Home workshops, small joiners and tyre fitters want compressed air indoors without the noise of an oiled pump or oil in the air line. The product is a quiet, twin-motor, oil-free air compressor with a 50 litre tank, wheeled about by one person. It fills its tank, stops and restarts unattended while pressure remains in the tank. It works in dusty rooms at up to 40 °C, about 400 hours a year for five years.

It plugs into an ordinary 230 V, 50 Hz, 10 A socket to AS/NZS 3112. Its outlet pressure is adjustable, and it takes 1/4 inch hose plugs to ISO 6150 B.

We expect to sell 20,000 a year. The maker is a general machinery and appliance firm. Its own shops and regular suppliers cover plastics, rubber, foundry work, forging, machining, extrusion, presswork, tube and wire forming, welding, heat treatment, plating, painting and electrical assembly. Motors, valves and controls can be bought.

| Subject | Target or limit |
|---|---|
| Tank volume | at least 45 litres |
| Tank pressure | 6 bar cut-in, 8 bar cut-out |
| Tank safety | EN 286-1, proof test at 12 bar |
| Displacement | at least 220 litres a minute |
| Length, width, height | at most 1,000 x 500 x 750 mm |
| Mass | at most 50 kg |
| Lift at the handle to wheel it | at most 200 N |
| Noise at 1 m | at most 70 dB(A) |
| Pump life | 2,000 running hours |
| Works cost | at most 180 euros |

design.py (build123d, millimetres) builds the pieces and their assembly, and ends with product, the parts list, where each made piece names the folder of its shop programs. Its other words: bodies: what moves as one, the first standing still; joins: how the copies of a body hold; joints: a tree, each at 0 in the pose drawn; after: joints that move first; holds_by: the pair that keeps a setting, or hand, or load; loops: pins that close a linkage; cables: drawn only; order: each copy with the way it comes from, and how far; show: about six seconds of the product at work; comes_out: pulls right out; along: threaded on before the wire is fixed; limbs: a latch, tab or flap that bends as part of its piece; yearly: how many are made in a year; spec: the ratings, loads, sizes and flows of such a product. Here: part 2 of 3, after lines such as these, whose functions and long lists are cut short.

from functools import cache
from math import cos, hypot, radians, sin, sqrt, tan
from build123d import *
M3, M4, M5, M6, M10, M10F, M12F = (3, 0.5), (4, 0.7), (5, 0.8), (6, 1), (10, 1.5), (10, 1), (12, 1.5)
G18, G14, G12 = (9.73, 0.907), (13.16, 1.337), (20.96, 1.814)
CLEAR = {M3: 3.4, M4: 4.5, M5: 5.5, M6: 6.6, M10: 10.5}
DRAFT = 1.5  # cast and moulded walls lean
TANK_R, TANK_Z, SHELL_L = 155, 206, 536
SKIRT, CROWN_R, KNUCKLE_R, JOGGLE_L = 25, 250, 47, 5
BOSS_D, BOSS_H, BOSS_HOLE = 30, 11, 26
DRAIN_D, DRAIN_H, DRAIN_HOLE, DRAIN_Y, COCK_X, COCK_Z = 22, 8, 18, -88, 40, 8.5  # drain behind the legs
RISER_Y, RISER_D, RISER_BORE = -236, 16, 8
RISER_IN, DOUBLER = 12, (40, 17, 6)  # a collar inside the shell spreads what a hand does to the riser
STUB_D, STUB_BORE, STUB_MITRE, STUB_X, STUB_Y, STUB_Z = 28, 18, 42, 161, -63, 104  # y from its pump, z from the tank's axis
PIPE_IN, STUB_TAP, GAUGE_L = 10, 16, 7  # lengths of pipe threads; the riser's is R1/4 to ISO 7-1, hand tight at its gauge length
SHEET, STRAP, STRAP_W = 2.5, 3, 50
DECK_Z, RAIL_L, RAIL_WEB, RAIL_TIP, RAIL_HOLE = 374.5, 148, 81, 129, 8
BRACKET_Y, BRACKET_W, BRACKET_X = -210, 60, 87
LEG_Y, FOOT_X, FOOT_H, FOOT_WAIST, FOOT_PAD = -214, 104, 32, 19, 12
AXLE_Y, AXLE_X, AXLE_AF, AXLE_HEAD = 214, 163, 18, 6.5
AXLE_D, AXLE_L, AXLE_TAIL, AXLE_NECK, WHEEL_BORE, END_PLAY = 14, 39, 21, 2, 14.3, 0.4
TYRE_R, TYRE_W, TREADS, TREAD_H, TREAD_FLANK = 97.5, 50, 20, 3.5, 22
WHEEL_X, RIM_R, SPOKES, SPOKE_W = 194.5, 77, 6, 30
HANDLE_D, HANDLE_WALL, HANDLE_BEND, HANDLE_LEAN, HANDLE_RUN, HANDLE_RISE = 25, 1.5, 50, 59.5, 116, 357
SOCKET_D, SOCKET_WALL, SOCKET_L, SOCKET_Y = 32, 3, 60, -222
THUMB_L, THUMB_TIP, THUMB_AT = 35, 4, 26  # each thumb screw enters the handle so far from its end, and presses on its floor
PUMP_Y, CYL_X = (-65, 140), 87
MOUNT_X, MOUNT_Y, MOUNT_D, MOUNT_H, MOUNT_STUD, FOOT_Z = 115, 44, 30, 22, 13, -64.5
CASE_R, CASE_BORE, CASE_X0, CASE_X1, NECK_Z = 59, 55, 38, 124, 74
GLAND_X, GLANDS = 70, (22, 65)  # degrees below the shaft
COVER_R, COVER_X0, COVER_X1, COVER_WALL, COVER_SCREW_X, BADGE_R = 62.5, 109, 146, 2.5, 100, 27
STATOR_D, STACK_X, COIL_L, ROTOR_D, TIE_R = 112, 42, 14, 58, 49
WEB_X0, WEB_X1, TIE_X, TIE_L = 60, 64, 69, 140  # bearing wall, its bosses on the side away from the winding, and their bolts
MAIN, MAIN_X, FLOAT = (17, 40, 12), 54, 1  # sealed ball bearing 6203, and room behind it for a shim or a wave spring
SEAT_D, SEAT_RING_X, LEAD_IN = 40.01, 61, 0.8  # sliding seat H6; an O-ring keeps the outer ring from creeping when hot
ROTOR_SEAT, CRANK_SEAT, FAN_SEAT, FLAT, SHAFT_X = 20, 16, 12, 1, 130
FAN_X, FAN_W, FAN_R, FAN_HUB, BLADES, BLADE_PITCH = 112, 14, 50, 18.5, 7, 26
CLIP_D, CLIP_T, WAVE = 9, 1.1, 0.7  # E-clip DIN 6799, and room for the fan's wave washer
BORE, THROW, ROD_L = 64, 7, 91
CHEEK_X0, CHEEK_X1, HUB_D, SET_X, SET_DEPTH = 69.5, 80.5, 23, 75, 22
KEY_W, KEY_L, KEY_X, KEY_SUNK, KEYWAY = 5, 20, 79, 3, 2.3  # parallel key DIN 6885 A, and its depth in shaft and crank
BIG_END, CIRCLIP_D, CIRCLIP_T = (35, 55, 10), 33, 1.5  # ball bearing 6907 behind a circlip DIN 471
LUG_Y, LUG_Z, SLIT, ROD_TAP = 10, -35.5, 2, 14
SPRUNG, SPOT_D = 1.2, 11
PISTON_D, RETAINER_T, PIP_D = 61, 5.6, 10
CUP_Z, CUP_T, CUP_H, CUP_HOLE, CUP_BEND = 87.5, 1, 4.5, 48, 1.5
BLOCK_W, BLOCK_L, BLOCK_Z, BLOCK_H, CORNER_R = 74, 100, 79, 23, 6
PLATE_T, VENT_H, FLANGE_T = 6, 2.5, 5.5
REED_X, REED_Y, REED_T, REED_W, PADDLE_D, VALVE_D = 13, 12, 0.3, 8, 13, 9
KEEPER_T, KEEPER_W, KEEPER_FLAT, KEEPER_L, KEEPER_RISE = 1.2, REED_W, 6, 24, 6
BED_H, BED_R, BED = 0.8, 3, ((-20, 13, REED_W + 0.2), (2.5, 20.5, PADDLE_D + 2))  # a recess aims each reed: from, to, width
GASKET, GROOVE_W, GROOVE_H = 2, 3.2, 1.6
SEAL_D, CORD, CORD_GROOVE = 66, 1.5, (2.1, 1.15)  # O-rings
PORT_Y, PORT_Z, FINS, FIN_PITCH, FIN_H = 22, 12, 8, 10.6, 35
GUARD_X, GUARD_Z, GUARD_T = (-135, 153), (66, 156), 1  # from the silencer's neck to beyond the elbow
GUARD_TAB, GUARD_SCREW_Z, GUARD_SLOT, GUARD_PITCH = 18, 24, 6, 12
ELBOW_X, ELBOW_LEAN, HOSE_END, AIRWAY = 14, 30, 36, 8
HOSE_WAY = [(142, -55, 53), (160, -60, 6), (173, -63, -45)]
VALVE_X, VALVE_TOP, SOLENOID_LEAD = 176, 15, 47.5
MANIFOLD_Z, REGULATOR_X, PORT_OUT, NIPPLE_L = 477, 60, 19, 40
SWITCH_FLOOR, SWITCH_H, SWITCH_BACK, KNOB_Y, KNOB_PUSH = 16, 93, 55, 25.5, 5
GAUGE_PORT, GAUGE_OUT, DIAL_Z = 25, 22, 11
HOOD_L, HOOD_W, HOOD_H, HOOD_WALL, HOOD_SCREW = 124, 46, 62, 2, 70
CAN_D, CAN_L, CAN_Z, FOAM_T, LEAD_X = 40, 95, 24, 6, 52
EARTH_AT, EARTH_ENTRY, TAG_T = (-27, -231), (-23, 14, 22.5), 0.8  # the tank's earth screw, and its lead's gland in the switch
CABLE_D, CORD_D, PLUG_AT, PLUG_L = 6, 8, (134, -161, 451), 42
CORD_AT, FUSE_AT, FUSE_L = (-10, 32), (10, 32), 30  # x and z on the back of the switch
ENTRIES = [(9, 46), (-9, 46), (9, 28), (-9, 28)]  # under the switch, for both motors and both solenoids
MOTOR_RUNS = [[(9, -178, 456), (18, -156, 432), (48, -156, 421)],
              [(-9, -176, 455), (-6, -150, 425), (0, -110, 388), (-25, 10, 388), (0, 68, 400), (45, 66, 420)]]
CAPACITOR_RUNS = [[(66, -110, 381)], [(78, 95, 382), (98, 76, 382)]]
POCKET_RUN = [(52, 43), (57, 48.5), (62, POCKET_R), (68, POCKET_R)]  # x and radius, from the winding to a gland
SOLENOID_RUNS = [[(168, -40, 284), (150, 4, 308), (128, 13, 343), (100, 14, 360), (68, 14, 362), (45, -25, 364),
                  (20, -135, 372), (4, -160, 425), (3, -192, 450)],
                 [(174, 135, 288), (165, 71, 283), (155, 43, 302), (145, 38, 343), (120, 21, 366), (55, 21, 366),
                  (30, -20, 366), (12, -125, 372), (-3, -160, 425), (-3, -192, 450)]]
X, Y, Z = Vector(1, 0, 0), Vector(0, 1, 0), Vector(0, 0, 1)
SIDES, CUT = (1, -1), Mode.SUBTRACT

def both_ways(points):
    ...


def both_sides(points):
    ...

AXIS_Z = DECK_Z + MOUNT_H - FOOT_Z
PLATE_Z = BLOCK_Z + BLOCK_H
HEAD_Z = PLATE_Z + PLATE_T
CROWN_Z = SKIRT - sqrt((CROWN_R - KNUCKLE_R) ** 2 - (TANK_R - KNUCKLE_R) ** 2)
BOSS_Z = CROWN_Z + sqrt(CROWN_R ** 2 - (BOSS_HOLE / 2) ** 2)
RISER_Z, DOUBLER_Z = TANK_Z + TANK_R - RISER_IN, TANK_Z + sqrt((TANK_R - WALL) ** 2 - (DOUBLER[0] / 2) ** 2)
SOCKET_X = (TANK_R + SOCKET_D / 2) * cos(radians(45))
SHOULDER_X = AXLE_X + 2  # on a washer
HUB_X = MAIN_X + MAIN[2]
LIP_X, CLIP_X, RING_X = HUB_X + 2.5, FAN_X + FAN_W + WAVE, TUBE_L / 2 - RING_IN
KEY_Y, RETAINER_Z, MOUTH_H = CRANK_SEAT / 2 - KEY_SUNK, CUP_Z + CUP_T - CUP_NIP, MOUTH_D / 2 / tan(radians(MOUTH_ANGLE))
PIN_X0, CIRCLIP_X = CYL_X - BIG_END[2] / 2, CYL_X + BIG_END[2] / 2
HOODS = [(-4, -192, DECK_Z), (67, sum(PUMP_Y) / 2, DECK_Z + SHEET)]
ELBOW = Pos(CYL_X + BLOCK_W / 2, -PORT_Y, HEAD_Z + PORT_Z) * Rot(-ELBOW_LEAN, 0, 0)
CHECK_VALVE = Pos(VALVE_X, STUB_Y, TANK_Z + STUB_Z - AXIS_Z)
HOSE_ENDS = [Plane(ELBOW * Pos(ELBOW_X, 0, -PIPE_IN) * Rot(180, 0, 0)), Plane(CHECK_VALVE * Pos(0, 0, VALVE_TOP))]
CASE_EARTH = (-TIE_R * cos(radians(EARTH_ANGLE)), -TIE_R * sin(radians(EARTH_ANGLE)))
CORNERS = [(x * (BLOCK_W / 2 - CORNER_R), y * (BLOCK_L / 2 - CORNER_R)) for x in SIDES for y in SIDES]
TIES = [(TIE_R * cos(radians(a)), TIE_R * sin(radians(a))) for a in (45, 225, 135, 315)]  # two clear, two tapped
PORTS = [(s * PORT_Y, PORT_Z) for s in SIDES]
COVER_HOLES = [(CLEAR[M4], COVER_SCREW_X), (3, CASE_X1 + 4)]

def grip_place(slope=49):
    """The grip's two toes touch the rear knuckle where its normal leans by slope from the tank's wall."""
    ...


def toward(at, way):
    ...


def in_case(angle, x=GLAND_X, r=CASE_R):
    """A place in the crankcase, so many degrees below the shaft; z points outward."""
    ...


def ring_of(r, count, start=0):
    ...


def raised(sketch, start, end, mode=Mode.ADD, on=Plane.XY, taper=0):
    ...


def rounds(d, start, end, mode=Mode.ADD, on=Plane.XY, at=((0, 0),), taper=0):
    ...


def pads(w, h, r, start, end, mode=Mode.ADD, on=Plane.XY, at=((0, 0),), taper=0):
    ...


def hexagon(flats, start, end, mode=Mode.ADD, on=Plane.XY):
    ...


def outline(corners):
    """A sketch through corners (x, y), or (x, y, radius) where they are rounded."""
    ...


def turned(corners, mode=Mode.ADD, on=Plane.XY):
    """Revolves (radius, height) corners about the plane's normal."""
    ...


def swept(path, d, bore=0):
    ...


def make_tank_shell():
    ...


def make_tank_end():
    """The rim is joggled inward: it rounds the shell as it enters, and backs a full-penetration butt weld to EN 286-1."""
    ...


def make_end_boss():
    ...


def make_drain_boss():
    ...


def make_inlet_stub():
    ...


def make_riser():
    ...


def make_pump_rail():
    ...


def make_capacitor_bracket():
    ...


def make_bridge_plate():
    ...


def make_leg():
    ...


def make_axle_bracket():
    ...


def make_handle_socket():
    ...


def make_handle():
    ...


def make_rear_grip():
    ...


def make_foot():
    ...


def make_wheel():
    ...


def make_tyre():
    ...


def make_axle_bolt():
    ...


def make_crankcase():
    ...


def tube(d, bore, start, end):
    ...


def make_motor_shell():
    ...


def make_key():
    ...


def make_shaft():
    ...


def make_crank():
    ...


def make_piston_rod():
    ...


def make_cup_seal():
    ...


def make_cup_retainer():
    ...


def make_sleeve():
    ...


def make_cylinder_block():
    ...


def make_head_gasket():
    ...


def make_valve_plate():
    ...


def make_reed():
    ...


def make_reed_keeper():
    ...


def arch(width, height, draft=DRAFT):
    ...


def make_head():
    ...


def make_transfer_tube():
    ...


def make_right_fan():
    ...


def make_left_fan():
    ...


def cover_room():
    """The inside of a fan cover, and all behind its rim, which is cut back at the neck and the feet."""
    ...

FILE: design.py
@cache
def make_fan_cover():
    with BuildSketch() as slots:
        with PolarLocations(0, 3, 90):
            with Locations((41.5, 0)):
                SlotOverall(23, 4.5)
            with PolarLocations(35, 9, 16, 88, endpoint=True):
                Trapezoid(5, 11, 85, rotation=90)
            with PolarLocations(48, 9, 16, 88, endpoint=True):
                Trapezoid(7.4, 11, 85, rotation=90)
        for z, length in ((7, 34), (12.5, 29), (18, 17)):
            with GridLocations(0, 2 * z, 1, 2):
                SlotOverall(length, 3.6)
    tab = outline(both_ways([(16, 55), (38, BLOCK_Z - 0.5, 1)]))  # shuts the neck's notch
    with BuildPart() as cover:
        turned([(0, CYL_X), (COVER_R + 0.2, CYL_X), (COVER_R - 0.4, COVER_X1 - 8, 3), (BADGE_R, COVER_X1 - 0.6), (BADGE_R - 0.2, COVER_X1),
                (BADGE_R - 3.5, COVER_X1), (BADGE_R - 3.8, COVER_X1 - 0.6), (BADGE_R - 5.5, COVER_X1), (0, COVER_X1)], on=Plane.YZ)
        raised(tab, CASE_X1 + 0.3, CASE_X1 + COVER_WALL, on=Plane.YZ)
        add(cover_room(), mode=CUT)
        for d, x in COVER_HOLES:
            rounds(d, -2 * COVER_R, 2 * COVER_R, CUT, Plane.XZ, [(x, 0)])
        raised(slots, CASE_X1, COVER_X1 + 1, CUT, Plane.YZ)
    return cover.part


def guard_box(inset):
    (x0, x1), (z0, z1) = GUARD_X, GUARD_Z
    with BuildPart() as solid:
        pads(x1 - x0 - 2 * inset, 2 * (COVER_R + GUARD_T - inset), 0, z0, z1 - inset, at=[((x0 + x1) / 2, 0)])
        fillet([e for e in solid.edges() if e.center().Z > z0 + 1], 4 - inset)
    return solid.part


@cache
def make_pump_guard():
    """Keeps hands off the heads and the elbow; its slots are too narrow for a finger."""
    columns, middle = [GUARD_PITCH * k for k in range(-10, 12)], HEAD_Z + 4
    with BuildPart() as guard:
        add(guard_box(0))
        add(guard_box(GUARD_T), mode=CUT)
        for s in SIDES:
            pads(GUARD_TAB, 60, 4, s * COVER_R, s * (COVER_R + GUARD_T), on=Plane.XZ,
                 at=[(x * COVER_SCREW_X, GUARD_SCREW_Z + 22) for x in SIDES])
        rounds(CLEAR[M4], -2 * COVER_R, 2 * COVER_R, CUT, Plane.XZ, [(x * COVER_SCREW_X, GUARD_SCREW_Z) for x in SIDES])
        pads(GUARD_SLOT, 100, 2.9, GUARD_Z[1] - 5, GUARD_Z[1] + 1, CUT, at=[(x, 0) for x in columns])
        pads(GUARD_SLOT, 56, 2.9, -2 * COVER_R, 2 * COVER_R, CUT, Plane.XZ, [(x, middle) for x in columns])
        pads(GUARD_SLOT, 56, 2.9, GUARD_X[0] - 1, GUARD_X[1] + 1, CUT, Plane.YZ,
             [(GUARD_PITCH * k, middle) for k in (-4, -3, -2, -1, 0, 4)])
        pads(24, 80, 4, GUARD_X[0] - 1, GUARD_X[0] + 5, CUT, Plane.YZ, [(PORT_Y, HEAD_Z + PORT_Z - 28)])  # passes the silencer's neck
    return guard.part


def hood(inset):
    with BuildPart() as solid:
        raised(arch(HOOD_W - 2 * inset, HOOD_H - inset), -HOOD_L, HOOD_L, on=Plane.YZ)
        pads(HOOD_L - 2 * inset, 2 * HOOD_W, 0, 0, 2 * HOOD_H, Mode.INTERSECT, taper=DRAFT)
        fillet([e for e in solid.edges() if abs(e.center().X) > 1 and e.center().Z > 1], 5 - inset)
    return solid.part


def hood_room():
    """The inside of a capacitor cover: foam presses the can up into ribs, and a notch lets the lead out"""
    with BuildPart() as ribs:
        pads(1.6, 2 * HOOD_W, 0, HOOD_H, CAN_Z + CAN_D / 4, at=[(s * CAN_L / 3, 0) for s in SIDES], taper=0.6)
        rounds(CAN_D, -CAN_L, CAN_L, CUT, Plane.YZ, [(0, CAN_Z)])
        pads(1.6, 2 * HOOD_W, 0, HOOD_H, CAN_D - 5, at=[(s * (CAN_L / 2 + 1.1), 0) for s in SIDES], taper=0.6)
    with BuildPart() as room:
        add(hood(HOOD_WALL))
        add(ribs.part, mode=CUT)
        raised(Pos(LEAD_X, 0) * arch(7, 12, 5), 0, -HOOD_W / 2 - 6, on=Plane.XZ)
    return room.part


@cache
def make_capacitor_cover():
    ear = [(HOOD_L / 2, HOOD_W / 2 + 3.5, 6), (HOOD_SCREW + 18, 14, 12)]
    with BuildPart() as cover:
        add(hood(0))
        raised(outline(both_ways(both_sides(ear))), 0, SHEET)
        add(hood_room(), mode=CUT)
        rounds(CLEAR[M5], 0, SHEET, CUT, at=[(s * HOOD_SCREW, 0) for s in SIDES])
    return cover.part


# Standard parts; weld nuts have no pilots, and wave, conical and lock washers are plain rings

def screw(d, length, head, high, key=0):
    """A socket cap screw, or with no key a pan head with a cross recess."""
    with BuildPart() as part:
        turned([(0, -length), (d / 2, -length), (d / 2, 0), (head / 2, 0), (head / 2, high, 0.5 if key else high / 2), (0, high)])
        if key:
            hexagon(key, high / 2, high, CUT)
        else:
            pads(d, d / 5, 0, high / 2, high, CUT, at=[Rot(0, 0, 0), Rot(0, 0, 90)])
    return part.part


def bolt(d, length, flats, high):
    with BuildPart() as part:
        hexagon(flats, 0, high)
        rounds(d, -length, 0)
    return part.part


def nut(d, flats, high, collar=0):
    with BuildPart() as part:
        hexagon(flats, 0, high)
        rounds(0.9 * flats, 0, high + collar)
        Hole(d / 2)
    return part.part


def grub(d, length, key, head=0):
    """A set screw or socket plug, or with a head a countersunk screw."""
    with BuildPart() as part:
        rounds(d, -length, 0)
        if head:
            turned([(0, 0), (head / 2, 0), (0, -head / 2)])
        hexagon(key, -0.6 * key, 0, CUT)
    return part.part


def make_clip():
    with BuildPart() as clip:
        add(tube(18.5, CLIP_D, 0, CLIP_T))
        pads(12, 7.6, 0, 0, CLIP_T, CUT, at=[(6, 0)])
    return clip.part


def make_circlip():
    with BuildPart() as clip:
        add(tube(40.8, CIRCLIP_D, 0, CIRCLIP_T))
        pads(3, 12, 0, 0, CIRCLIP_T, CUT, at=[(0, -18)])
        rounds(2, 0, CIRCLIP_T, CUT, at=[(s * 4, -18) for s in SIDES])
    return clip.part


# Bought units

def make_stator():
    with BuildPart() as stator:
        turned([(ROTOR_D / 2 + 0.4, 0), (STATOR_D / 2, 0), (STATOR_D / 2, STACK_X), (43, STACK_X), (43, STACK_X + COIL_L, 4),
                (31, STACK_X + COIL_L, 4), (31, STACK_X), (ROTOR_D / 2 + 0.4, STACK_X)], on=Plane.YZ)
        mirror(about=Plane.YZ)
        rounds(6, -STACK_X, STACK_X, CUT, Plane.YZ, TIES)
    return stator.part


def make_mount():
    with BuildPart() as mount:
        rounds(MOUNT_D, 0, MOUNT_H)
        rounds(M6[0], -MOUNT_STUD, MOUNT_H + MOUNT_STUD)
    return mount.part

def gland(d, cable):
    with BuildPart() as body:
        hexagon(d + 3, 0, 4)
        hexagon(d + 3, 7, d + 3)
        turned([(0, -6), (d / 2, -6), (d / 2, d + 5, 1.5), (0, d + 5)])
        Hole(cable / 2)
    return body.part


def make_elbow():
    with BuildPart() as elbow:
        pads(16, 16, 1.5, -9, 9, at=[(ELBOW_X, 0)])
        for d, mode in ((G14[0], Mode.ADD), (AIRWAY, CUT)):
            rounds(d, -PIPE_IN, ELBOW_X, mode, Plane.YZ)
            rounds(d, -2 * PIPE_IN, 0, mode, at=[(ELBOW_X, 0)])
        pads(AIRWAY + 1, AIRWAY + 1, 0, -5, 5, CUT, at=[(ELBOW_X, 0)])
    return elbow.part


@cache
def make_hose():
    ends = HOSE_ENDS
    with BuildPart() as hose:
        with BuildLine() as path:
            Spline(ends[0].offset(HOSE_END).origin, *HOSE_WAY, ends[1].offset(HOSE_END).origin, tangents=(ends[0].z_dir, -Z))
        swept(path.wire(), 12.5, AIRWAY)  # its soft heat sleeve, 16 mm outside, is not drawn
        for end in ends:
            hexagon(17, 0, 16, on=end)
            turned([(0, 16), (7.8, 16), (7.8, 20), (7.2, 20), (7.2, 30), (7.8, 30), (7.8, 33), (7.2, 33),
                    (7.2, HOSE_END), (0, HOSE_END)], on=end)
            rounds(G14[0], 0, PIPE_IN, CUT, end)
            rounds(AIRWAY, 0, HOSE_END, CUT, end)
    return hose.part


def ports(*bosses):
    """Tapped bosses (way, thread, length) whose passages meet in a chamber."""
    for way, (d, _), out in bosses:
        turned([(0, 0), (d / 2 + 2.5, 0), (d / 2 + 2.5, out), (0, out)], on=Plane((0, 0, 0), z_dir=way))
    for way, (d, _), out in bosses:
        rounds(d, out - PIPE_IN - 1, out, CUT, Plane((0, 0, 0), z_dir=way))
        rounds(AIRWAY, 0, out, CUT, Plane((0, 0, 0), z_dir=way))
    Box(AIRWAY + 1, AIRWAY + 1, AIRWAY + 1, mode=CUT)


def make_check_valve():
    with BuildPart() as valve:
        turned([(0, -14), (12, -14), (12, -11), (11, -11), (11, 10, 2), (G14[0] / 2, 10),
                (G14[0] / 2, VALVE_TOP + PIPE_IN), (0, VALVE_TOP + PIPE_IN)])
        hexagon(19, -18, -14)
        rounds(15, STUB_X - VALVE_X, 0, on=Plane.YZ)
        rounds(G12[0], STUB_X - VALVE_X - 12, STUB_X - VALVE_X + 1, on=Plane.YZ)
        rounds(14, 0, -PORT_OUT, on=Plane.XZ)
        rounds(G18[0], PIPE_IN + 1 - PORT_OUT, -PORT_OUT, CUT, Plane.XZ)
        rounds(3, 0, -PORT_OUT, CUT, Plane.XZ)
        rounds(AIRWAY, -5, VALVE_TOP + PIPE_IN, CUT)
        rounds(AIRWAY + 1, -30, 0, CUT, Plane.YZ)
    return valve.part


def make_solenoid():
    with BuildPart() as valve:
        pads(19, 30, 1, -8, 21, at=[(0, 17)])
        pads(21, 28.5, 1, 21, 48, at=[(0, 18.5), (0, SOLENOID_LEAD)])  # coil and plug
        pads(17, 10, 0, 23, 46, at=[(0, 33)])
        rounds(18, 2, 21, at=[(0, SOLENOID_LEAD)])
        hexagon(11, 48, 52, on=Plane((0, 15, 0)))
        rounds(G18[0], 8, -2, on=Plane.XZ)
    return valve.part

def make_silencer():
    with BuildPart() as silencer:
        turned([(0, -PIPE_IN), (G14[0] / 2, -PIPE_IN), (G14[0] / 2, 4), (10, 4), (10, 15), (16, 15), (16, 18), (25, 18, 3), (25, 34),
                (28, 34), (28, 40), (26.5, 40), (26.5, 58, 5), (0, 58)])
        pads(6, 14, 1, 34, 39, at=ring_of(26.5, 4))  # bayonet lugs
        Hole(AIRWAY / 2)
    return silencer.part


def make_pressure_switch():
    with BuildPart() as switch:
        pads(46, 78, 5, SWITCH_FLOOR, 29, at=[(0, 16)])
        pads(44, 76, 5, 29, SWITCH_H, at=[(0, 16)], taper=1)
        fillet(switch.edges().group_by(Axis.Z)[-1], 3)
        pads(38, 10, 0, 29, 42, at=[(0, SWITCH_BACK - 5)])
        rounds(26, -9, SWITCH_FLOOR)
        ports((X, G14, PORT_OUT), (-X, G14, PORT_OUT), (-Z, G14, PORT_OUT), (-Y, G18, GAUGE_PORT))
        pads(18, 20, 3, SWITCH_H, SWITCH_H + 1)
        pads(22, 34, 1, SWITCH_H - 0.5, SWITCH_H, CUT, at=[(0, KNOB_Y + 5)])
        rounds(9, SWITCH_H - 3, SWITCH_H + 1, CUT)  # cover screw
        for at, depth in ((CORD_AT, 14), (FUSE_AT, FUSE_L)):
            rounds(M12F[0], -SWITCH_BACK, depth - SWITCH_BACK, CUT, Plane.XZ, [at])
        rounds(M10F[0], SWITCH_FLOOR, SWITCH_FLOOR + 8, CUT, at=ENTRIES)
        rounds(M10F[0], 0, 8, CUT, Plane(EARTH_ENTRY, z_dir=X))
        rounds(14.4, SWITCH_H - 12, SWITCH_H, CUT, at=[(0, KNOB_Y)])
    return switch.part


def make_fuse_holder():
    with BuildPart() as holder:  # on the back of the switch
        turned([(0, -FUSE_L), (5, -FUSE_L), (5, -8), (M12F[0] / 2, -8), (M12F[0] / 2, 0), (7.5, 0), (7.5, 3), (6.5, 3), (6.5, 11, 1), (0, 11)])
    return holder.part


def make_switch_knob():
    with BuildPart() as knob:
        turned([(0, KNOB_PUSH - 12), (7, KNOB_PUSH - 12), (7, KNOB_PUSH), (8.5, KNOB_PUSH), (8.5, 13), (10.5, 13), (10.5, 17, 1), (0, 17)])
        pads(1.2, 1.2, 0, 13, 17, CUT, at=ring_of(10.5, 24))
    return knob.part


def make_regulator():
    with BuildPart() as body:
        turned([(0, -89), (2.5, -89), (2.5, -81), (5, -81), (5, -78), (8, -78), (8, -72), (15.5, -72, 3), (16, -22), (18.5, -22),
                (18.5, -12, 2), (14, -10), (14, 10), (18.5, 12, 2), (18.5, 21), (17, 21), (17, 30), (0, 30)])
        add([tube(6, 4, z, z + 1) for z in (-88, -86, -84)])  # barbs of the drain
        pads(2 * PORT_OUT, 19, 1, -9.5, 9.5)
        pads(3, 3, 0, -33, -22, at=ring_of(16, 8))  # grip of the bowl
        pads(4, 6, 0, 23, 29, at=ring_of(17, 12))  # panel nut
        ports((X, G14, PORT_OUT), (-X, G14, PORT_OUT), (-Y, G18, PORT_OUT))
        rounds(10, 20, 30, CUT)
    return body.part


def make_regulator_knob():
    with BuildPart() as knob:
        turned([(0, 20.2), (4.9, 20.2), (4.9, 30.2), (14, 30.2), (13, 58, 3), (0, 58)])
        rounds(3, 33, 52, CUT, at=ring_of(14, 12))
    return knob.part


def make_gauge():
    """The stem points to +y; the dial faces up."""
    with BuildPart() as gauge:
        turned([(0, -7), (20, -7, 1), (20, 8), (20.4, 8), (20.4, 15), (18, 15), (18, DIAL_Z), (0, DIAL_Z)])
        rounds(G18[0], 0, -GAUGE_OUT - 8, on=Plane.XZ)
        pads(4, 0.7, 0, DIAL_Z - 0.3, DIAL_Z, CUT, at=[Rot(0, 0, 225 - 22.5 * k) * Pos(14.5, 0) for k in range(13)])
        rounds(2.2, DIAL_Z - 4, DIAL_Z, CUT)
    return gauge.part


def make_needle():
    with BuildPart() as needle:
        raised(outline([(-5, 1.5), (14, 0), (-5, -1.5)]), DIAL_Z + 0.5, DIAL_Z + 1.3)
        rounds(2, DIAL_Z - 3.9, DIAL_Z + 1.3)
    return needle.part


def make_coupler():
    with BuildPart() as coupler:
        turned([(0, -PIPE_IN), (G14[0] / 2, -PIPE_IN), (G14[0] / 2, 1), (9, 1), (9, 20), (11.5, 20), (11.5, 31), (13.5, 31),
                (13.5, 41), (11, 41), (11, 43), (0, 43)])
        hexagon(20, 4, 18)
        pads(1.2, 1.2, 0, 32, 40, CUT, at=ring_of(13.5, 30))
        rounds(12, 22, 43, CUT)  # takes a 1/4 inch hose plug to ISO 6150 B
        Hole(AIRWAY / 2)
    return coupler.part


def make_safety_valve():
    with BuildPart() as valve:  # on the far side of the manifold
        rounds(G14[0], -PIPE_IN, 28)
        hexagon(16, 1, 8)
        rounds(3, 28, 34)
        with Locations((0, 0, 39)):
            Torus(7, 0.8, rotation=(90, 0, 0))
    return valve.part


def make_drain_cock():
    across = Plane.YZ.shift_origin((0, 0, COCK_Z))
    with BuildPart() as cock:  # lies flat under the tank and blows out sideways
        rounds(G14[0], -PIPE_IN, 1)
        pads(15, 15, 2, -8, COCK_X + 10, on=across)
        turned([(0, COCK_X), (4, COCK_X), (4, COCK_X + 22), (4.5, COCK_X + 22), (3.5, COCK_X + 28), (0, COCK_X + 28)], on=across)
        rounds(7, -PIPE_IN, COCK_Z + 3, CUT)
        rounds(5, 0, 2 * COCK_X, CUT, across)
        rounds(9.2, -5.1, 5.1, CUT, Plane.XZ, [(COCK_X, COCK_Z)])
        rounds(6.1, 0, 9, CUT, Plane.XZ, [(COCK_X, COCK_Z)])
    return cock.part


def make_drain_lever():
    with BuildPart() as lever:
        rounds(9, -5, 5, on=Plane.XZ)
        rounds(6, 0, 10, on=Plane.XZ)
        pads(7, 24, 3, 10, 15, on=Plane.XZ, at=[(0, -6)])
        rounds(5, -5, 5, CUT)
    return lever.part


def make_mains_cord():
    plug, clamp = Plane(PLUG_AT, Y, X), Vector(CORD_AT[0], RISER_Y + SWITCH_BACK, MANIFOLD_Z + CORD_AT[1])
    with BuildPart() as cord:  # three flat pins to AS/NZS 3112; the limp cord of 1.8 m is drawn short and stiff
        with BuildLine() as path:
            FilletPolyline(clamp - Y * 14, clamp + Y * 37, (clamp.X + 24, *PLUG_AT[1:]), plug.origin - X * PLUG_L, radius=14)
        swept(path.wire(), CORD_D)
        turned([(0, -PLUG_L), (5, -PLUG_L), (6.5, -24), (10, -24, 1), (10, -17), (19, -10, 2), (19, 0, 1), (0, 0)], on=plug)
        pads(6.35, 1.6, 0, 0, 20, on=plug, at=[(10.3, 0)])
        pads(6.35, 1.6, 0, 0, 17, on=plug, at=[Pos(-4, s * 6.85) * Rot(0, 0, s * 30) for s in SIDES])
    return cord.part


@cache
def make_thumb_screw():
    with BuildPart() as knob:
        turned([(0, 0), (THUMB_TIP / 2, 0), (M6[0] / 2, 1), (M6[0] / 2, THUMB_L), (0, THUMB_L)])
        rounds(14, THUMB_L, THUMB_L + 14, taper=3)
        pads(8, 34, 2.5, THUMB_L, THUMB_L + 14, taper=3)
        chamfer([knob.edges().group_by(Axis.Z)[-1].sort_by(Axis.Y)[k] for k in (0, -1)], 1)
        rounds(1.4, THUMB_L, THUMB_L + 12, at=[(3.8 * a, b * y) for a in SIDES for b in SIDES for y in (8, 10, 12, 14)])  # grip
    return knob.part


def make_label():
    with BuildSketch() as plan:
        Circle(56)
        Rectangle(120, 64, mode=Mode.INTERSECT)
        fillet(plan.vertices().filter_by(lambda v: abs(v.Y) > 1), 8)
    with BuildPart() as label:  # left blank
        with Locations((0, 0, CROWN_Z)):
            Sphere(CROWN_R + 0.3)
            Sphere(CROWN_R, mode=CUT)
        raised(Pos(0, 80) * plan.sketch, SKIRT, CROWN_R, Mode.INTERSECT)
    return label.part


# Places
TANK, DOWN = Pos(0, 0, TANK_Z), Rot(180, 0, 0)
DOMES = [TANK * Rot(0, 0, a) * Rot(90, 0, 0) * Pos(0, 0, SHELL_L / 2) for a in (0, 180)]
DRAIN = TANK * Pos(0, DRAIN_Y) * Rot(180, 0, 180) * Pos(0, 0, TANK_R)
COCK_PIVOT = DRAIN * Pos(COCK_X, 0, DRAIN_H + COCK_Z)
LEGS = [Pos(0, LEG_Y) * Rot(0, 0, a) for a in (0, 180)]
FEET = [leg * Pos(FOOT_X, 0) for leg in LEGS]
AXLES = [Pos(0, AXLE_Y, TYRE_R) * Rot(0, 90 * s, 0) for s in SIDES]
SOCKETS = [Pos(s * SOCKET_X, SOCKET_Y, TANK_Z + SOCKET_X) for s in SIDES]
SAG = (SOCKET_D - HANDLE_D) / 2 - SOCKET_WALL  # the thumb screws press the handle down in its sockets
THUMB_Z = -SAG - sqrt((HANDLE_D / 2 - HANDLE_WALL) ** 2 - (THUMB_TIP / 2) ** 2)
PUMPS = [Pos(0, y, AXIS_Z) for y in PUMP_Y]
CASES = [pump * Rot(0, 0, a) for pump in PUMPS for a in (0, 180)]
ENDS = [pump * Rot(0, a, 0) * Plane.YZ.location for pump in PUMPS for a in (0, 180)]  # z along the shaft, y to the throw
BORES = [pump * Pos(s * CYL_X, 0) for pump in PUMPS for s in SIDES]
RODS = [pump * Pos(s * CYL_X, 0, s * THROW) for pump in PUMPS for s in SIDES]
CLAMPS = [rod * toward((0, -LUG_Y, LUG_Z), -Y) for rod in RODS]
INLETS = [bore * Pos(-REED_X, REED_Y, PLATE_Z + BED_H) * Rot(180, 0, 0) for bore in BORES]
OUTLETS = [bore * Pos(-REED_X, -REED_Y, HEAD_Z - BED_H) for bore in BORES]
HEAD_SCREWS = [bore * Pos(*corner, HEAD_Z + FLANGE_T) for bore in BORES for corner in CORNERS]
TUBES = [pump * Pos(0, y, HEAD_Z + z) * Rot(0, 90, 0) for pump in PUMPS for y, z in PORTS]
MOUNTS = [case * Pos(MOUNT_X, s * MOUNT_Y, FOOT_Z - MOUNT_H) for case in CASES for s in SIDES]
HOOD_SCREWS = [Pos(x + s * HOOD_SCREW, y, z + SHEET) for x, y, z in HOODS for s in SIDES]
EARTHS = [Pos(*EARTH_AT, DECK_Z), *[pump * toward((WEB_X0, *CASE_EARTH), -X) for pump in PUMPS]]
DECK_NUTS = [p * DOWN * Pos(0, 0, 2 * SHEET) for p in HOOD_SCREWS]
SWITCH, REGULATOR = Pos(0, RISER_Y, MANIFOLD_Z), Pos(REGULATOR_X, RISER_Y, MANIFOLD_Z)
GAUGES = [SWITCH * Pos(0, -GAUGE_PORT - GAUGE_OUT), REGULATOR * Pos(0, -PORT_OUT - GAUGE_OUT)]
SOLENOIDS = [pump * CHECK_VALVE * Pos(0, PORT_OUT) for pump in PUMPS]
MOTOR_GLANDS = [pump * in_case(angle) for pump in PUMPS for angle in GLANDS]
SWITCH_GLANDS = [SWITCH * Pos(*at, SWITCH_FLOOR) * DOWN for at in ENTRIES] + [SWITCH * toward(EARTH_ENTRY, -X)]


def up(z):
    return Pos(0, 0, z)


def head_port(side, y):
    return Pos(side * (CYL_X + BLOCK_W / 2), y, HEAD_Z + PORT_Z) * Rot(90, 90 * side, 0)


if __name__ == "__main__":
    assembly = Compound(children=[
        TANK * make_tank_shell(),  # Tank shell-1
        *[p * make_tank_end() for p in DOMES],  # Tank end
        *[p * up(BOSS_Z) * make_end_boss() for p in DOMES],  # End boss
        *[p * up(BOSS_Z + BOSS_H) * grub(G12[0], PIPE_IN, 10) for p in DOMES],  # Tank plug
        DOMES[0] * make_label(),  # Label-1
        DRAIN * make_drain_boss(),  # Drain boss-1
        DRAIN * up(DRAIN_H) * make_drain_cock(),  # Drain cock-1
        COCK_PIVOT * make_drain_lever(),  # Drain lever-1
        *[Pos(0, y + STUB_Y, TANK_Z + STUB_Z) * make_inlet_stub() for y in PUMP_Y],  # Inlet stub
        Pos(0, RISER_Y, RISER_Z) * make_riser(),  # Riser-1
        Pos(0, RISER_Y + (DOUBLER[1] - RISER_D) / 2, DOUBLER_Z) * tube(*DOUBLER[:2], -DOUBLER[2], 0),  # Riser collar-1
        *[p * up(-AXIS_Z) * make_pump_rail() for p in CASES],  # Pump rail
        Pos(0, BRACKET_Y) * make_capacitor_bracket(),  # Capacitor bracket-1
        Pos(0, HOODS[1][1], DECK_Z) * make_bridge_plate(),  # Bridge plate-1
        *[p * nut(5, 10, 4) for p in DECK_NUTS],  # Deck nut
        *[p * make_leg() for p in LEGS],  # Leg
        *[p * make_foot() for p in FEET],  # Foot
        *[p * up(FOOT_H - FOOT_PAD) * DOWN * tube(18, 6.4, 0, 1.6) for p in FEET],  # Foot washer
        *[p * up(FOOT_H - FOOT_PAD - 1.6) * DOWN * bolt(6, 25, 10, 4) for p in FEET],  # Foot bolt
        *[p * up(FOOT_H + STRAP) * nut(6, 10, 5.2, 1.8) for p in FEET],  # Foot nut
        Pos(0, AXLE_Y) * make_axle_bracket(),  # Axle bracket-1
        *[p * up(WHEEL_X) * make_wheel() for p in AXLES],  # Wheel
        *[p * up(WHEEL_X) * make_tyre() for p in AXLES],  # Tyre
        *[p * up(AXLE_X) * tube(20, 10.5, 0, 2) for p in AXLES],  # Axle washer
        *[p * up(SHOULDER_X + AXLE_L) * make_axle_bolt() for p in AXLES],  # Axle bolt
        *[p * up(AXLE_X - STRAP) * DOWN * nut(10, 16, 8.4, 3) for p in AXLES],  # Axle nut
        *[p * make_handle_socket() for p in SOCKETS],  # Handle socket
        *[p * up(SOCKET_D / 2) * nut(6, 11, 5) for p in SOCKETS],  # Weld nut
        *[p * up(THUMB_Z) * make_thumb_screw() for p in SOCKETS],  # Thumb screw
        Pos(0, SOCKET_Y + THUMB_AT, TANK_Z + SOCKET_X - SAG) * make_handle(),  # Handle-1
        grip_place() * make_rear_grip(),  # Rear grip-1
        *[p * make_stator() for p in PUMPS],  # Stator
        *[p * tube(ROTOR_D, ROTOR_SEAT, -STACK_X - 6, STACK_X + 6) for p in ENDS[::2]],  # Rotor
        *[p * make_motor_shell() for p in ENDS[::2]],  # Motor shell
        *[p * make_shaft() for p in PUMPS],  # Shaft
        *[p * make_crankcase() for p in CASES],  # Crankcase
        *[p * toward((TIE_X, *t), X) * screw(5, TIE_L, 8.5, 5, 4) for p in CASES for t in TIES[:2]],  # Through bolt
        *[p * up(MAIN_X) * tube(24.4, MAIN[0], 0, MAIN[2]) for p in ENDS],  # Main bearing inner ring
        *[p * up(MAIN_X) * tube(MAIN[1], 24.6, 0, MAIN[2]) for p in ENDS],  # Main bearing outer ring
        *[p * up(SEAT_RING_X + CORD_GROOVE[0] / 2) * Torus((39.5 + CORD) / 2, CORD / 2) for p in ENDS],  # Seat O-ring
        *[p * up(HUB_X) * tube(39.8, 28, 0, FLOAT) for p in ENDS[::2]],  # Bearing shim
        *[p * up(HUB_X) * tube(39.1, 33, 0, FLOAT) for p in ENDS[1::2]],  # Bearing wave spring
        *[p * Pos(0, THROW, PIN_X0) * tube(44, BIG_END[0], 0, BIG_END[2]) for p in ENDS],  # Rod bearing inner ring
        *[p * Pos(0, THROW, PIN_X0) * tube(BIG_END[1], 44.2, 0, BIG_END[2]) for p in ENDS],  # Rod bearing outer ring
        *[p * Pos(0, THROW, CIRCLIP_X) * make_circlip() for p in ENDS],  # Circlip
        *[p * make_crank() for p in ENDS],  # Crank

        *[p * Pos(s * KEY_X, 0) * make_key() for p in PUMPS for s in SIDES],  # Crank key
        *[p * toward((s * SET_X, -KEY_Y - KEY_W - 12, 0), -Y) * grub(6, 12, 3) for p in PUMPS for s in SIDES],  # Set screw, thread lock
        *[p * make_piston_rod() for p in RODS],  # Piston rod
        *[p * tube(9, 4.3, 0, SPRUNG) for p in CLAMPS],  # Clamp washer
        *[p * up(SPRUNG) * screw(4, 20, 7, 4, 3) for p in CLAMPS],  # Clamp screw, thread lock
        *[p * up(CUP_Z) * make_cup_seal() for p in RODS],  # Cup seal
        *[p * up(RETAINER_Z) * make_cup_retainer() for p in RODS],  # Cup retainer
        *[p * up(RETAINER_Z + RETAINER_T - 0.2) * grub(5, 16, 3, 11.2) for p in RODS],  # Retainer screw, thread lock
        *[p * up(BLOCK_Z) * make_cylinder_block() for p in BORES],  # Cylinder block
        *[p * up(PLATE_Z) * make_sleeve() for p in BORES],  # Sleeve
        *[p * up(PLATE_Z + CORD_GROOVE[1] / 2) * Torus((SEAL_D + CORD) / 2, CORD / 2) for p in BORES],  # Sleeve O-ring
        *[p * up(PLATE_Z) * make_valve_plate() for p in BORES],  # Valve plate
        *[p * make_reed() for p in INLETS + OUTLETS],  # Reed
        *[p * up(REED_T) * tube(7, 3.2, 0, 0.5) for p in INLETS],  # Reed washer
        *[p * up(REED_T) * make_reed_keeper() for p in OUTLETS],  # Reed keeper
        *[p * up(REED_T + t) * screw(3, 6, 5.6, 2.4) for ps, t in ((INLETS, 0.5), (OUTLETS, KEEPER_T)) for p in ps],  # Reed screw, thread lock
        *[p * up(HEAD_Z - GROOVE_H) * make_head_gasket() for p in BORES],  # Head gasket
        *[p * Pos(CYL_X, 0, HEAD_Z) * make_head() for p in CASES],  # Head
        *[p * tube(9, 5.3, 0, 1) for p in HEAD_SCREWS],  # Head washer
        *[p * up(1) * screw(5, 45, 8.5, 5, 4) for p in HEAD_SCREWS],  # Head screw
        *[p * make_transfer_tube() for p in TUBES],  # Transfer tube

        *[p * up(s * RING_X) * Torus((9.5 + CORD) / 2, CORD / 2) for p in TUBES for s in SIDES],  # Tube O-ring
        *[p * head_port(s, s * PORT_Y) * grub(G14[0], PIPE_IN, 7) for p in PUMPS for s in SIDES],  # Head plug
        *[p * head_port(-1, PORT_Y) * make_silencer() for p in PUMPS],  # Silencer
        *[p * up(FAN_X + FAN_W / 2) * make_right_fan() for p in ENDS[::2]],  # Right fan
        *[p * up(FAN_X + FAN_W / 2) * make_left_fan() for p in ENDS[1::2]],  # Left fan
        *[p * up(FAN_X + FAN_W) * tube(18, 12.5, 0, WAVE) for p in ENDS],  # Fan washer
        *[p * up(CLIP_X) * Rot(0, 0, 180) * make_clip() for p in ENDS],  # Fan clip
        *[p * make_fan_cover() for p in CASES],  # Fan cover
        *[p * toward((COVER_SCREW_X, s * COVER_R, 0), s * Y) * screw(4, 8, 8, 3.1) for p in CASES for s in SIDES],  # Cover screw, thread lock
        *[p * make_pump_guard() for p in PUMPS],  # Pump guard
        *[p * toward((COVER_SCREW_X, s * (COVER_R + GUARD_T), GUARD_SCREW_Z), s * Y) * screw(4, 8, 8, 3.1) for p in CASES for s in SIDES],  # Guard screw, thread lock
        *[p * gland(M10F[0], CABLE_D) for p in MOTOR_GLANDS + SWITCH_GLANDS],  # Cable gland
        *[p * make_mount() for p in MOUNTS],  # Rubber mount
        *[p * DOWN * up(SHEET) * tube(12, 6.4, 0, 1.6) for p in MOUNTS],  # Mount washer
        *[p * DOWN * up(SHEET + 1.6) * nut(6, 10, 5.2, 1.8) for p in MOUNTS],  # Mount nut
        *[p * ELBOW * make_elbow() for p in PUMPS],  # Elbow
        *[p * make_hose() for p in PUMPS],  # Hose
        *[p * CHECK_VALVE * make_check_valve() for p in PUMPS],  # Check valve
        *[p * make_solenoid() for p in SOLENOIDS],  # Solenoid valve
        *[Pos(h) * up(FOAM_T / 2) * Box(80, 25, FOAM_T) for h in HOODS],  # Foam pad
        *[Pos(h) * up(CAN_Z) * Rot(0, 90, 0) * Cylinder(CAN_D / 2, CAN_L) for h in HOODS],  # Capacitor
        *[Pos(h) * make_capacitor_cover() for h in HOODS],  # Capacitor cover
        *[p * tube(10, 5.3, 0, 1) for p in HOOD_SCREWS],  # Washer
        *[p * up(1) * bolt(5, 10, 8, 3.5) for p in HOOD_SCREWS],  # Capacitor screw, nylon patch
        *[p * tube(8, 4.3, 0, TAG_T) for p in EARTHS],  # Earth terminal
        *[p * up(TAG_T) * tube(8, 4.3, 0, 0.5) for p in EARTHS],  # Lock washer
        *[p * up(TAG_T + 0.5) * screw(4, 8, 8, 3.1) for p in EARTHS],  # Earth screw
        SWITCH * make_pressure_switch(),  # Pressure switch-1
        SWITCH * Pos(0, KNOB_Y, SWITCH_H) * make_switch_knob(),  # Switch knob-1
        SWITCH * toward((-PORT_OUT, 0, 0), -X) * make_safety_valve(),  # Safety valve-1
        SWITCH * Rot(0, 90, 0) * tube(G14[0], AIRWAY, (REGULATOR_X - NIPPLE_L) / 2, (REGULATOR_X + NIPPLE_L) / 2),  # Nipple-1
        REGULATOR * make_regulator(),  # Regulator-1
        REGULATOR * make_regulator_knob(),  # Regulator knob-1
        REGULATOR * toward((PORT_OUT, 0, 0), X) * make_coupler(),  # Coupler-1
        *[p * make_gauge() for p in GAUGES],  # Gauge
        *[p * Rot(0, 0, 225) * make_needle() for p in GAUGES],  # Gauge needle
        SWITCH * toward((CORD_AT[0], SWITCH_BACK, CORD_AT[1]), Y) * gland(M12F[0], CORD_D),  # Cord clamp-1
        SWITCH * toward((FUSE_AT[0], SWITCH_BACK, FUSE_AT[1]), Y) * make_fuse_holder(),  # Fuse holder-1
        Location() * make_mains_cord(),  # Mains cord-1
    ])


def each(name, *numbers):
    return [f"{name}-{k}" for k in numbers]


def lot(name, k, size):
    """The k-th lot of so many copies."""
    return each(name, *range(size * (k - 1) + 1, size * k + 1))


def put(copies, way=None, travel=0, **more):
    return {"put": [copies] if isinstance(copies, str) else copies, **({"from": way, "travel": travel} if way else {}), **more}


def group(name, way, travel, *steps):
    return [{"group": name, "steps": list(steps)}, put("@" + name, way, travel)]


def ends_of(pump):
    """Number and outward way of a pump's near and far end."""
    return (2 * pump - 1, X), (2 * pump, -X)


def cylinder_steps(k, out):
    return [
        put(f"Crank key-{k}", path=[Y * -8, out * 70]),
        *group(f"rod {k}", out, 90,
               put(f"Crank-{k}"), put([f"Rod bearing inner ring-{k}", f"Rod bearing outer ring-{k}"], out, 20),
               put(f"Circlip-{k}", out, 10), put(f"Piston rod-{k}", out, 50),
               put(f"Clamp washer-{k}", -Y, 45), put(f"Clamp screw, thread lock-{k}", -Y, 45)),
        put(f"Set screw, thread lock-{k}", -Y, 70),
        *group(f"cylinder {k}", Z, 40, put(f"Cylinder block-{k}"), put(f"Sleeve-{k}", Z, 40)),
        put(f"Cup seal-{k}", Z, 35), put(f"Cup retainer-{k}", Z, 35), put(f"Retainer screw, thread lock-{k}", Z, 45),
        # The cup has now slid the rod under the bore: its clamp screw gets 1.2 N m, from the open end and with the piston up.
        *group(f"valves {k}", Z, 15,  # the thread lock also seals the reed screws' holes
               put(f"Valve plate-{k}"), put([f"Reed-{k}", f"Sleeve O-ring-{k}"], -Z, 10), put(f"Reed washer-{k}", -Z, 10),
               put(f"Reed screw, thread lock-{k}", -Z, 15), put([f"Reed-{k + 4}", f"Head gasket-{k}"], Z, 10),
               put(f"Reed keeper-{k}", Z, 10), put(f"Reed screw, thread lock-{k + 4}", Z, 15)),
        put(FANS[k - 1], out, 30), put(f"Fan washer-{k}", out, 10), put(f"Fan clip-{k}", Y, 70), put(f"Fan cover-{k}", out, 50),
        *[put(copy, Y * s * out.X, 20) for copy, s in zip(lot("Cover screw, thread lock", k, 2), SIDES)]]


def pump_steps(n):
    (near, _), (far, _) = ends = ends_of(n)
    wiring = [*[put(f"Cable gland-{k}", Plane(MOTOR_GLANDS[k - 1]).z_dir, 25) for k in (near, far)],
              *[put(f"{name}-{n + 1}", -X, 35) for name in EARTHING]]  # the leads' slack is drawn out as the case closes
    return group(
        f"pump {n}", Z, 250,
        put(f"Stator-{n}"), put(f"Motor shell-{n}", X, 110),
        *group(f"rotor {n}", X, 200, put(f"Shaft-{n}"), put(f"Rotor-{n}", X, 190),
               *[put([f"Main bearing inner ring-{k}", f"Main bearing outer ring-{k}"], out, 85) for k, out in ends]),
        *[step for (k, out), ring in zip(ends, ("Bearing shim", "Bearing wave spring"))
          for step in group(f"case {k}", out, 100, put(f"Crankcase-{k}"), put(f"{ring}-{n}", -out, 35),
                            put(f"Seat O-ring-{k}", -out, 35), *(wiring if k == near else []))],
        *[put(lot("Through bolt", k, 2), out, 200) for k, out in ends],
        *[step for end in ends for step in cylinder_steps(*end)],
        *group(f"heads {n}", Z, 15, put(f"Head-{near}"),
               *[step for k in (near, far) for step in group(
                   f"tube {k}", -X, 20, put(f"Transfer tube-{k}"),
                   put(f"Tube O-ring-{2 * k - 1}", X, 10), put(f"Tube O-ring-{2 * k}", -X, 10))],
               put(f"Head-{far}", -X, 20), *[put(f"Head plug-{k}", out, 20) for k, out in ends]),
        *[put(lot(name, n, 8), Z, 80) for name in ("Head washer", "Head screw")],
        put(f"Elbow-{n}", X, 40), put(f"Silencer-{n}", -X, 40), put(lot("Rubber mount", n, 4), -Z, 25))


def cable(start, leaves, run, end, enters, d=CABLE_D, finish="black rubber"):
    points = [Vector(p) for p in (start, *run, end)]
    ways = [leaves, *[(c - b).normalized() + (b - a).normalized() for a, b, c in zip(points, points[1:], points[2:])], enters]
    return {"d": d, "finish": finish, "through": [["frame", at, way] for at, way in zip(points, ways)]}


def through(gland):
    """Three points along a gland's bore, from inside to outside."""
    return [(gland * up(z)).position for z in (-6, 15, 20)]


def pump_cables(n):
    """Three cores from the switch to a motor, two on to its capacitor, and three from the switch to its solenoid.
    The sheaths end at the glands, and the cores turn in the pockets; only the earth core is drawn apart"""
    motor, solenoid, can = SWITCH_GLANDS[n], SWITCH_GLANDS[n + 2], Vector(HOODS[n])
    supply, spur = [[*[(PUMPS[n] * in_case(angle, *at)).position for at in POCKET_RUN], *through(gland)]
                    for angle, gland in zip(GLANDS, MOTOR_GLANDS[2 * n:])]
    terminal, run = (motor * up(-8)).position, [*through(motor), *MOTOR_RUNS[n], *supply[:0:-1]]
    loop = [(PUMPS[n] * in_case(angle, 57.5, 51)).position for angle in (12, -8)]
    return [
        cable(terminal, -Z, run, supply[0], (supply[0] - supply[1]).normalized()),
        cable(terminal, -Z, run + loop, (EARTHS[n + 1] * up(TAG_T)).position - Z * 4, Z, 2.5, "green plastic"),
        cable(spur[0], (spur[1] - spur[0]).normalized(),
              [*spur[1:], *CAPACITOR_RUNS[n], *[can + (LEAD_X, HOOD_W / 2 + s * 5, 6) for s in SIDES]], can + (CAN_L / 2, 0, 14), -X),
        cable((SOLENOIDS[n] * Pos(0, SOLENOID_LEAD, 2)).position, -Z, [*SOLENOID_RUNS[n], *through(solenoid)[::-1]],
              (solenoid * up(-8)).position, Z)]


MADE = {
    **dict.fromkeys(("Tank shell", "Tank end", "End boss", "Drain boss", "Inlet stub", "Pump rail", "Capacitor bracket",
                     "Bridge plate", "Leg", "Axle bracket", "Handle socket", "Rear grip"), ("mild steel S235", "#b9bdc2 paint")),
    **dict.fromkeys(("Crankcase", "Piston rod", "Cup retainer", "Cylinder block", "Valve plate", "Head"), ("aluminium A380", "aluminium")),
    **dict.fromkeys(("Right fan", "Left fan", "Fan cover"), ("PA6-GF30", "dark grey plastic")),
    **dict.fromkeys(("Foot", "Tyre"), ("rubber NR", "black rubber")),
    "Handle": ("mild steel S235", "#b9bdc2 paint"), "Riser": ("structural steel S355", "#b9bdc2 paint"),
    "Motor shell": ("steel DC01", "dark grey paint"), "Pump guard": ("steel DC01", "dark grey paint"),
    "Wheel": ("PP", "light grey plastic"), "Capacitor cover": ("ABS V0", "dark grey plastic"),
    "Axle bolt": ("cold-heading steel C10C", "zinc steel"), "Shaft": ("alloy steel 42CrMo4", "steel"), "Crank": ("steel C45", "steel"),
    "Sleeve": ("aluminium 6061-T6", "aluminium"), "Transfer tube": ("aluminium 6061-T6", "aluminium"),
    "Reed": ("stainless spring steel 301", "stainless steel"), "Reed keeper": ("stainless steel 304", "stainless steel"),
    "Cup seal": ("PTFE", "brown plastic"), "Head gasket": ("silicone", "red rubber")}
STANDARD = {
    "Foot bolt": "ISO4017 M6x25", "Foot nut": "ISO7040 M6", "Axle nut": "ISO7040 M10", "Axle washer": "ISO7089 M10",
    "Set screw, thread lock": "ISO4026 M6x12", "Clamp screw, thread lock": "ISO4762 M4x20", "Retainer screw, thread lock": "ISO10642 M5x16",
    "Reed washer": "ISO7089 M3", "Reed screw, thread lock": "ISO7045 M3x6", "Head screw": "ISO4762 M5x45",
    "Fan clip": "DIN6799 9", "Cover screw, thread lock": "ISO7045 M4x8", "Guard screw, thread lock": "ISO7045 M4x8",
    "Mount washer": "ISO7089 M6", "Mount nut": "ISO7040 M6", "Washer": "ISO7089 M5",
    "Capacitor screw, nylon patch": "ISO4017 M5x10", "Earth screw": "ISO7045 M4x8"}


def thread(male, size, way, start, end, at=(0, 0, 0)):
    return {"male": male, "d": size[0], "pitch": size[1], "from": way * start + at, "to": way * end + at}


def unit(name, material, finish, grams, *threads, **more):
    return {"bought": name, "material": material, "finish": finish, "grams": grams, "threads": list(threads), **more}


def tapped(size, *ways, out=PORT_OUT):
    return [thread(False, size, way, out, out - PIPE_IN - 1) for way in ways]


MOTOR = "frameless 4-pole capacitor motor 230 V 750 W 1380 rpm with thermal protector"
SWITCH_UNIT = "two-pole pressure switch 230 V 16 A, 6 to 8 bar, with four-port manifold and earth terminals"
FILTER = "filter regulator G1/4, 0 to 8 bar"
DIAL = "pressure gauge 40 mm G1/8, 0 to 12 bar"
COCK = "angle drain ball valve G1/4 with 8 mm hose tail"
MAIN_BEARING, ROD_BEARING = "sealed ball bearing 6203-2RS C3 17x40x12", "sealed ball bearing 6907-2RS C3 35x55x10"
UNITS = {
    "Stator": unit(MOTOR, "steel", "copper", 4300), "Rotor": unit(MOTOR, "steel", "steel", 1400),
    "Main bearing inner ring": unit(MAIN_BEARING, "bearing steel 100Cr6", "steel", 20),
    "Main bearing outer ring": unit(MAIN_BEARING, "bearing steel 100Cr6", "steel", 45),
    "Rod bearing inner ring": unit(ROD_BEARING, "bearing steel 100Cr6", "steel", 30),
    "Rod bearing outer ring": unit(ROD_BEARING, "bearing steel 100Cr6", "steel", 45),
    "Circlip": unit("circlip DIN 471 35 x 1.5", "spring steel", "blackened steel", 4, flexible=True),
    "Bearing shim": unit("shim ring DIN 988 28 x 40 x 1", "steel", "steel", 5),
    "Bearing wave spring": unit("wave washer for 6203 bearings 33 x 39.1, 3 high when free", "spring steel", "blackened steel", 1),
    "Fan washer": unit("wave washer 12.5 x 18 of 0.2 strip, 1.2 high when free", "spring steel", "blackened steel", 0.2),
    "Clamp washer": unit("conical spring washer DIN 6796 M4, 1.3 high when free", "spring steel", "blackened steel", 0.4),
    "Crank key": unit("parallel key DIN 6885 A 5 x 5 x 20", "steel C45", "steel", 4),
    "Through bolt": unit("motor through bolt M5x140, socket head", "steel", "zinc steel", 23, thread(True, M5, Z, 25 - TIE_L, -TIE_L)),
    "Seat O-ring": unit("NBR O-ring 39.5 x 1.5", "rubber NBR", "black rubber", 0.3),
    "Sleeve O-ring": unit("FKM O-ring 66 x 1.5", "rubber FKM", "brown rubber", 0.7),  # the heads run at up to 150 C
    "Tube O-ring": unit("FKM O-ring 9.5 x 1.5", "rubber FKM", "brown rubber", 0.1),
    "Capacitor": unit("motor run capacitor 25 uF 450 V, class S2, with potted lead", "PP", "white plastic", 120),
    "Foam pad": unit("self-adhesive foam pad 80 x 25 x 6", "foam", "black rubber", 1.5),
    "Fuse holder": unit("panel fuse holder with slow fuse 5 x 20, 250 V 10 A", "bakelite", "black plastic", 7,
                        thread(True, M12F, Z, 0, -8)),  # wired inside the switch into the live core, ahead of the contacts
    "Cable gland": unit("cable gland M10x1", "PA6", "black plastic", 3, thread(True, M10F, Z, 0, -6)),
    "Cord clamp": unit("screw-in cord clamp M12x1.5 for 8 mm cord", "PA6", "black plastic", 4, thread(True, M12F, Z, 0, -6)),
    "Rubber mount": unit("rubber vibration mount 30 x 22 with two M6 studs", "rubber NR", "black rubber", 35,
                         thread(True, M6, Z, 0, -MOUNT_STUD), thread(True, M6, Z, MOUNT_H, MOUNT_H + MOUNT_STUD)),
    "Silencer": unit("intake silencer G1/4, steel can and nipple, felt element", "steel", "dark grey paint", 90,
                     thread(True, G14, Z, 0, -PIPE_IN)),
    "Head plug": unit("socket plug DIN 906 R1/4", "brass", "brass", 8, thread(True, G14, Z, 0, -PIPE_IN)),
    "Tank plug": unit("socket plug DIN 906 R1/2", "steel", "zinc steel", 22, thread(True, G12, Z, 0, -PIPE_IN)),
    "Elbow": unit("male elbow G1/4", "brass", "brass", 45, thread(True, G14, X, 0, -PIPE_IN),
                  thread(True, G14, Z, -PIPE_IN, -2 * PIPE_IN, (ELBOW_X, 0, 0))),
    "Hose": unit("steel-braided PTFE hose DN8 with two G1/4 union nuts, in a silicone-coated glass fibre sleeve", "PTFE", "black rubber", 115,
                 *[thread(False, G14, end.z_dir, 0, PIPE_IN, end.origin) for end in HOSE_ENDS], flexible=True),
    "Check valve": unit("angle check valve G1/2 x G1/4 with G1/8 bleed port", "brass", "brass", 110,
                        thread(True, G12, X, STUB_X - VALVE_X, STUB_X - VALVE_X - 12), thread(True, G14, Z, VALVE_TOP, VALVE_TOP + PIPE_IN),
                        *tapped(G18, Y)),
    "Solenoid valve": unit("unloader solenoid valve G1/8, normally open, 230 V 5 W", "brass", "dark grey plastic", 150,
                           thread(True, G18, Y, 0, -8)),
    "Pressure switch": unit(SWITCH_UNIT, "zinc", "dark grey plastic", 330, *tapped(G14, X, -X, -Z), *tapped(G18, -Y, out=GAUGE_PORT),
                            *[thread(False, M12F, Y, SWITCH_BACK, SWITCH_BACK - 10, (x, 0, z)) for x, z in (CORD_AT, FUSE_AT)],
                            *[thread(False, M10F, Z, SWITCH_FLOOR, SWITCH_FLOOR + 8, (*at, 0)) for at in ENTRIES],
                            thread(False, M10F, X, 0, 8, EARTH_ENTRY)),
    "Switch knob": unit(SWITCH_UNIT, "ABS", "red plastic", 5),
    "Regulator": unit(FILTER, "aluminium", "aluminium", 190, *tapped(G14, X, -X), *tapped(G18, -Y)),
    "Regulator knob": unit(FILTER, "ABS", "dark grey plastic", 12),
    "Gauge": unit(DIAL, "brass", "white paint", 55, thread(True, G18, Y, GAUGE_OUT, GAUGE_OUT + 8)),
    "Gauge needle": unit(DIAL, "aluminium", "black paint", 0.1),

    "Drain cock": unit(COCK, "brass", "brass", 90, thread(True, G14, Z, 0, -PIPE_IN)), "Drain lever": unit(COCK, "brass", "red paint", 8),
    "Safety valve": unit("safety valve G1/4, 8.8 bar", "brass", "brass", 40, thread(True, G14, Z, 0, -PIPE_IN)),
    "Coupler": unit("self-sealing quick coupler G1/4", "brass", "brass", 90, thread(True, G14, Z, 0, -PIPE_IN)),
    "Nipple": unit("barrel nipple R1/4 x 40", "structural steel S355", "zinc steel", 27,
                   thread(True, G14, Z, PORT_OUT, (REGULATOR_X - NIPPLE_L) / 2),
                   thread(True, G14, Z, REGULATOR_X - PORT_OUT, (REGULATOR_X + NIPPLE_L) / 2)),
    "Mains cord": unit("three-core mains cord with moulded plug, 250 V 10 A", "rubber", "black rubber", 50),
    "Earth terminal": unit("ring terminal M4 of the earth wire", "copper", "tin", 0.25),
    "Lock washer": unit("serrated lock washer DIN 6798 M4", "spring steel", "zinc steel", 0.14),
    "Thumb screw": unit("wing knob screw M6x35", "steel", "black plastic", 16, thread(True, M6, Z, THUMB_L, 0)),
    "Weld nut": unit("weld nut DIN 929 M6", "mild steel S235", "#b9bdc2 paint", 3, thread(False, M6, Z, 0, 5)),
    "Deck nut": unit("weld nut DIN 929 M5", "mild steel S235", "#b9bdc2 paint", 2, thread(False, M5, Z, 0, 4)),
    "Riser collar": unit("heavy washer DIN 7349 M16, unplated", "mild steel S235", "steel", 48),
    "Head washer": unit("small washer ISO 7092 M5", "steel", "zinc steel", 0.33),
    "Foot washer": unit("large washer ISO 7093 M6", "steel", "zinc steel", 3),
    "Label": unit("self-adhesive label", "PVC", "white plastic", 2)}
PIECES = {**{name: {"folder": name.lower().replace(" ", "_"), "material": m, "finish": f} for name, (m, f) in MADE.items()},
          **{name: {"bought": size} for name, size in STANDARD.items()}, **UNITS}
PIECES["Cup seal"]["flexible"] = PIECES["Reed"]["flexible"] = True

FANS, CYLINDERS = ("Right fan-1", "Left fan-1", "Right fan-2", "Left fan-2"), (1, 2, 3, 4)
EARTHING = ("Earth terminal", "Lock washer", "Earth screw")
ON_SHELL = ["Riser-1", "Riser collar-1", "Drain boss-1", "Capacitor bracket-1", "Axle bracket-1", *lot("Pump rail", 1, 4),
            *[c for name in ("Tank end", "Inlet stub", "Leg", "Handle socket") for c in each(name, 1, 2)]]
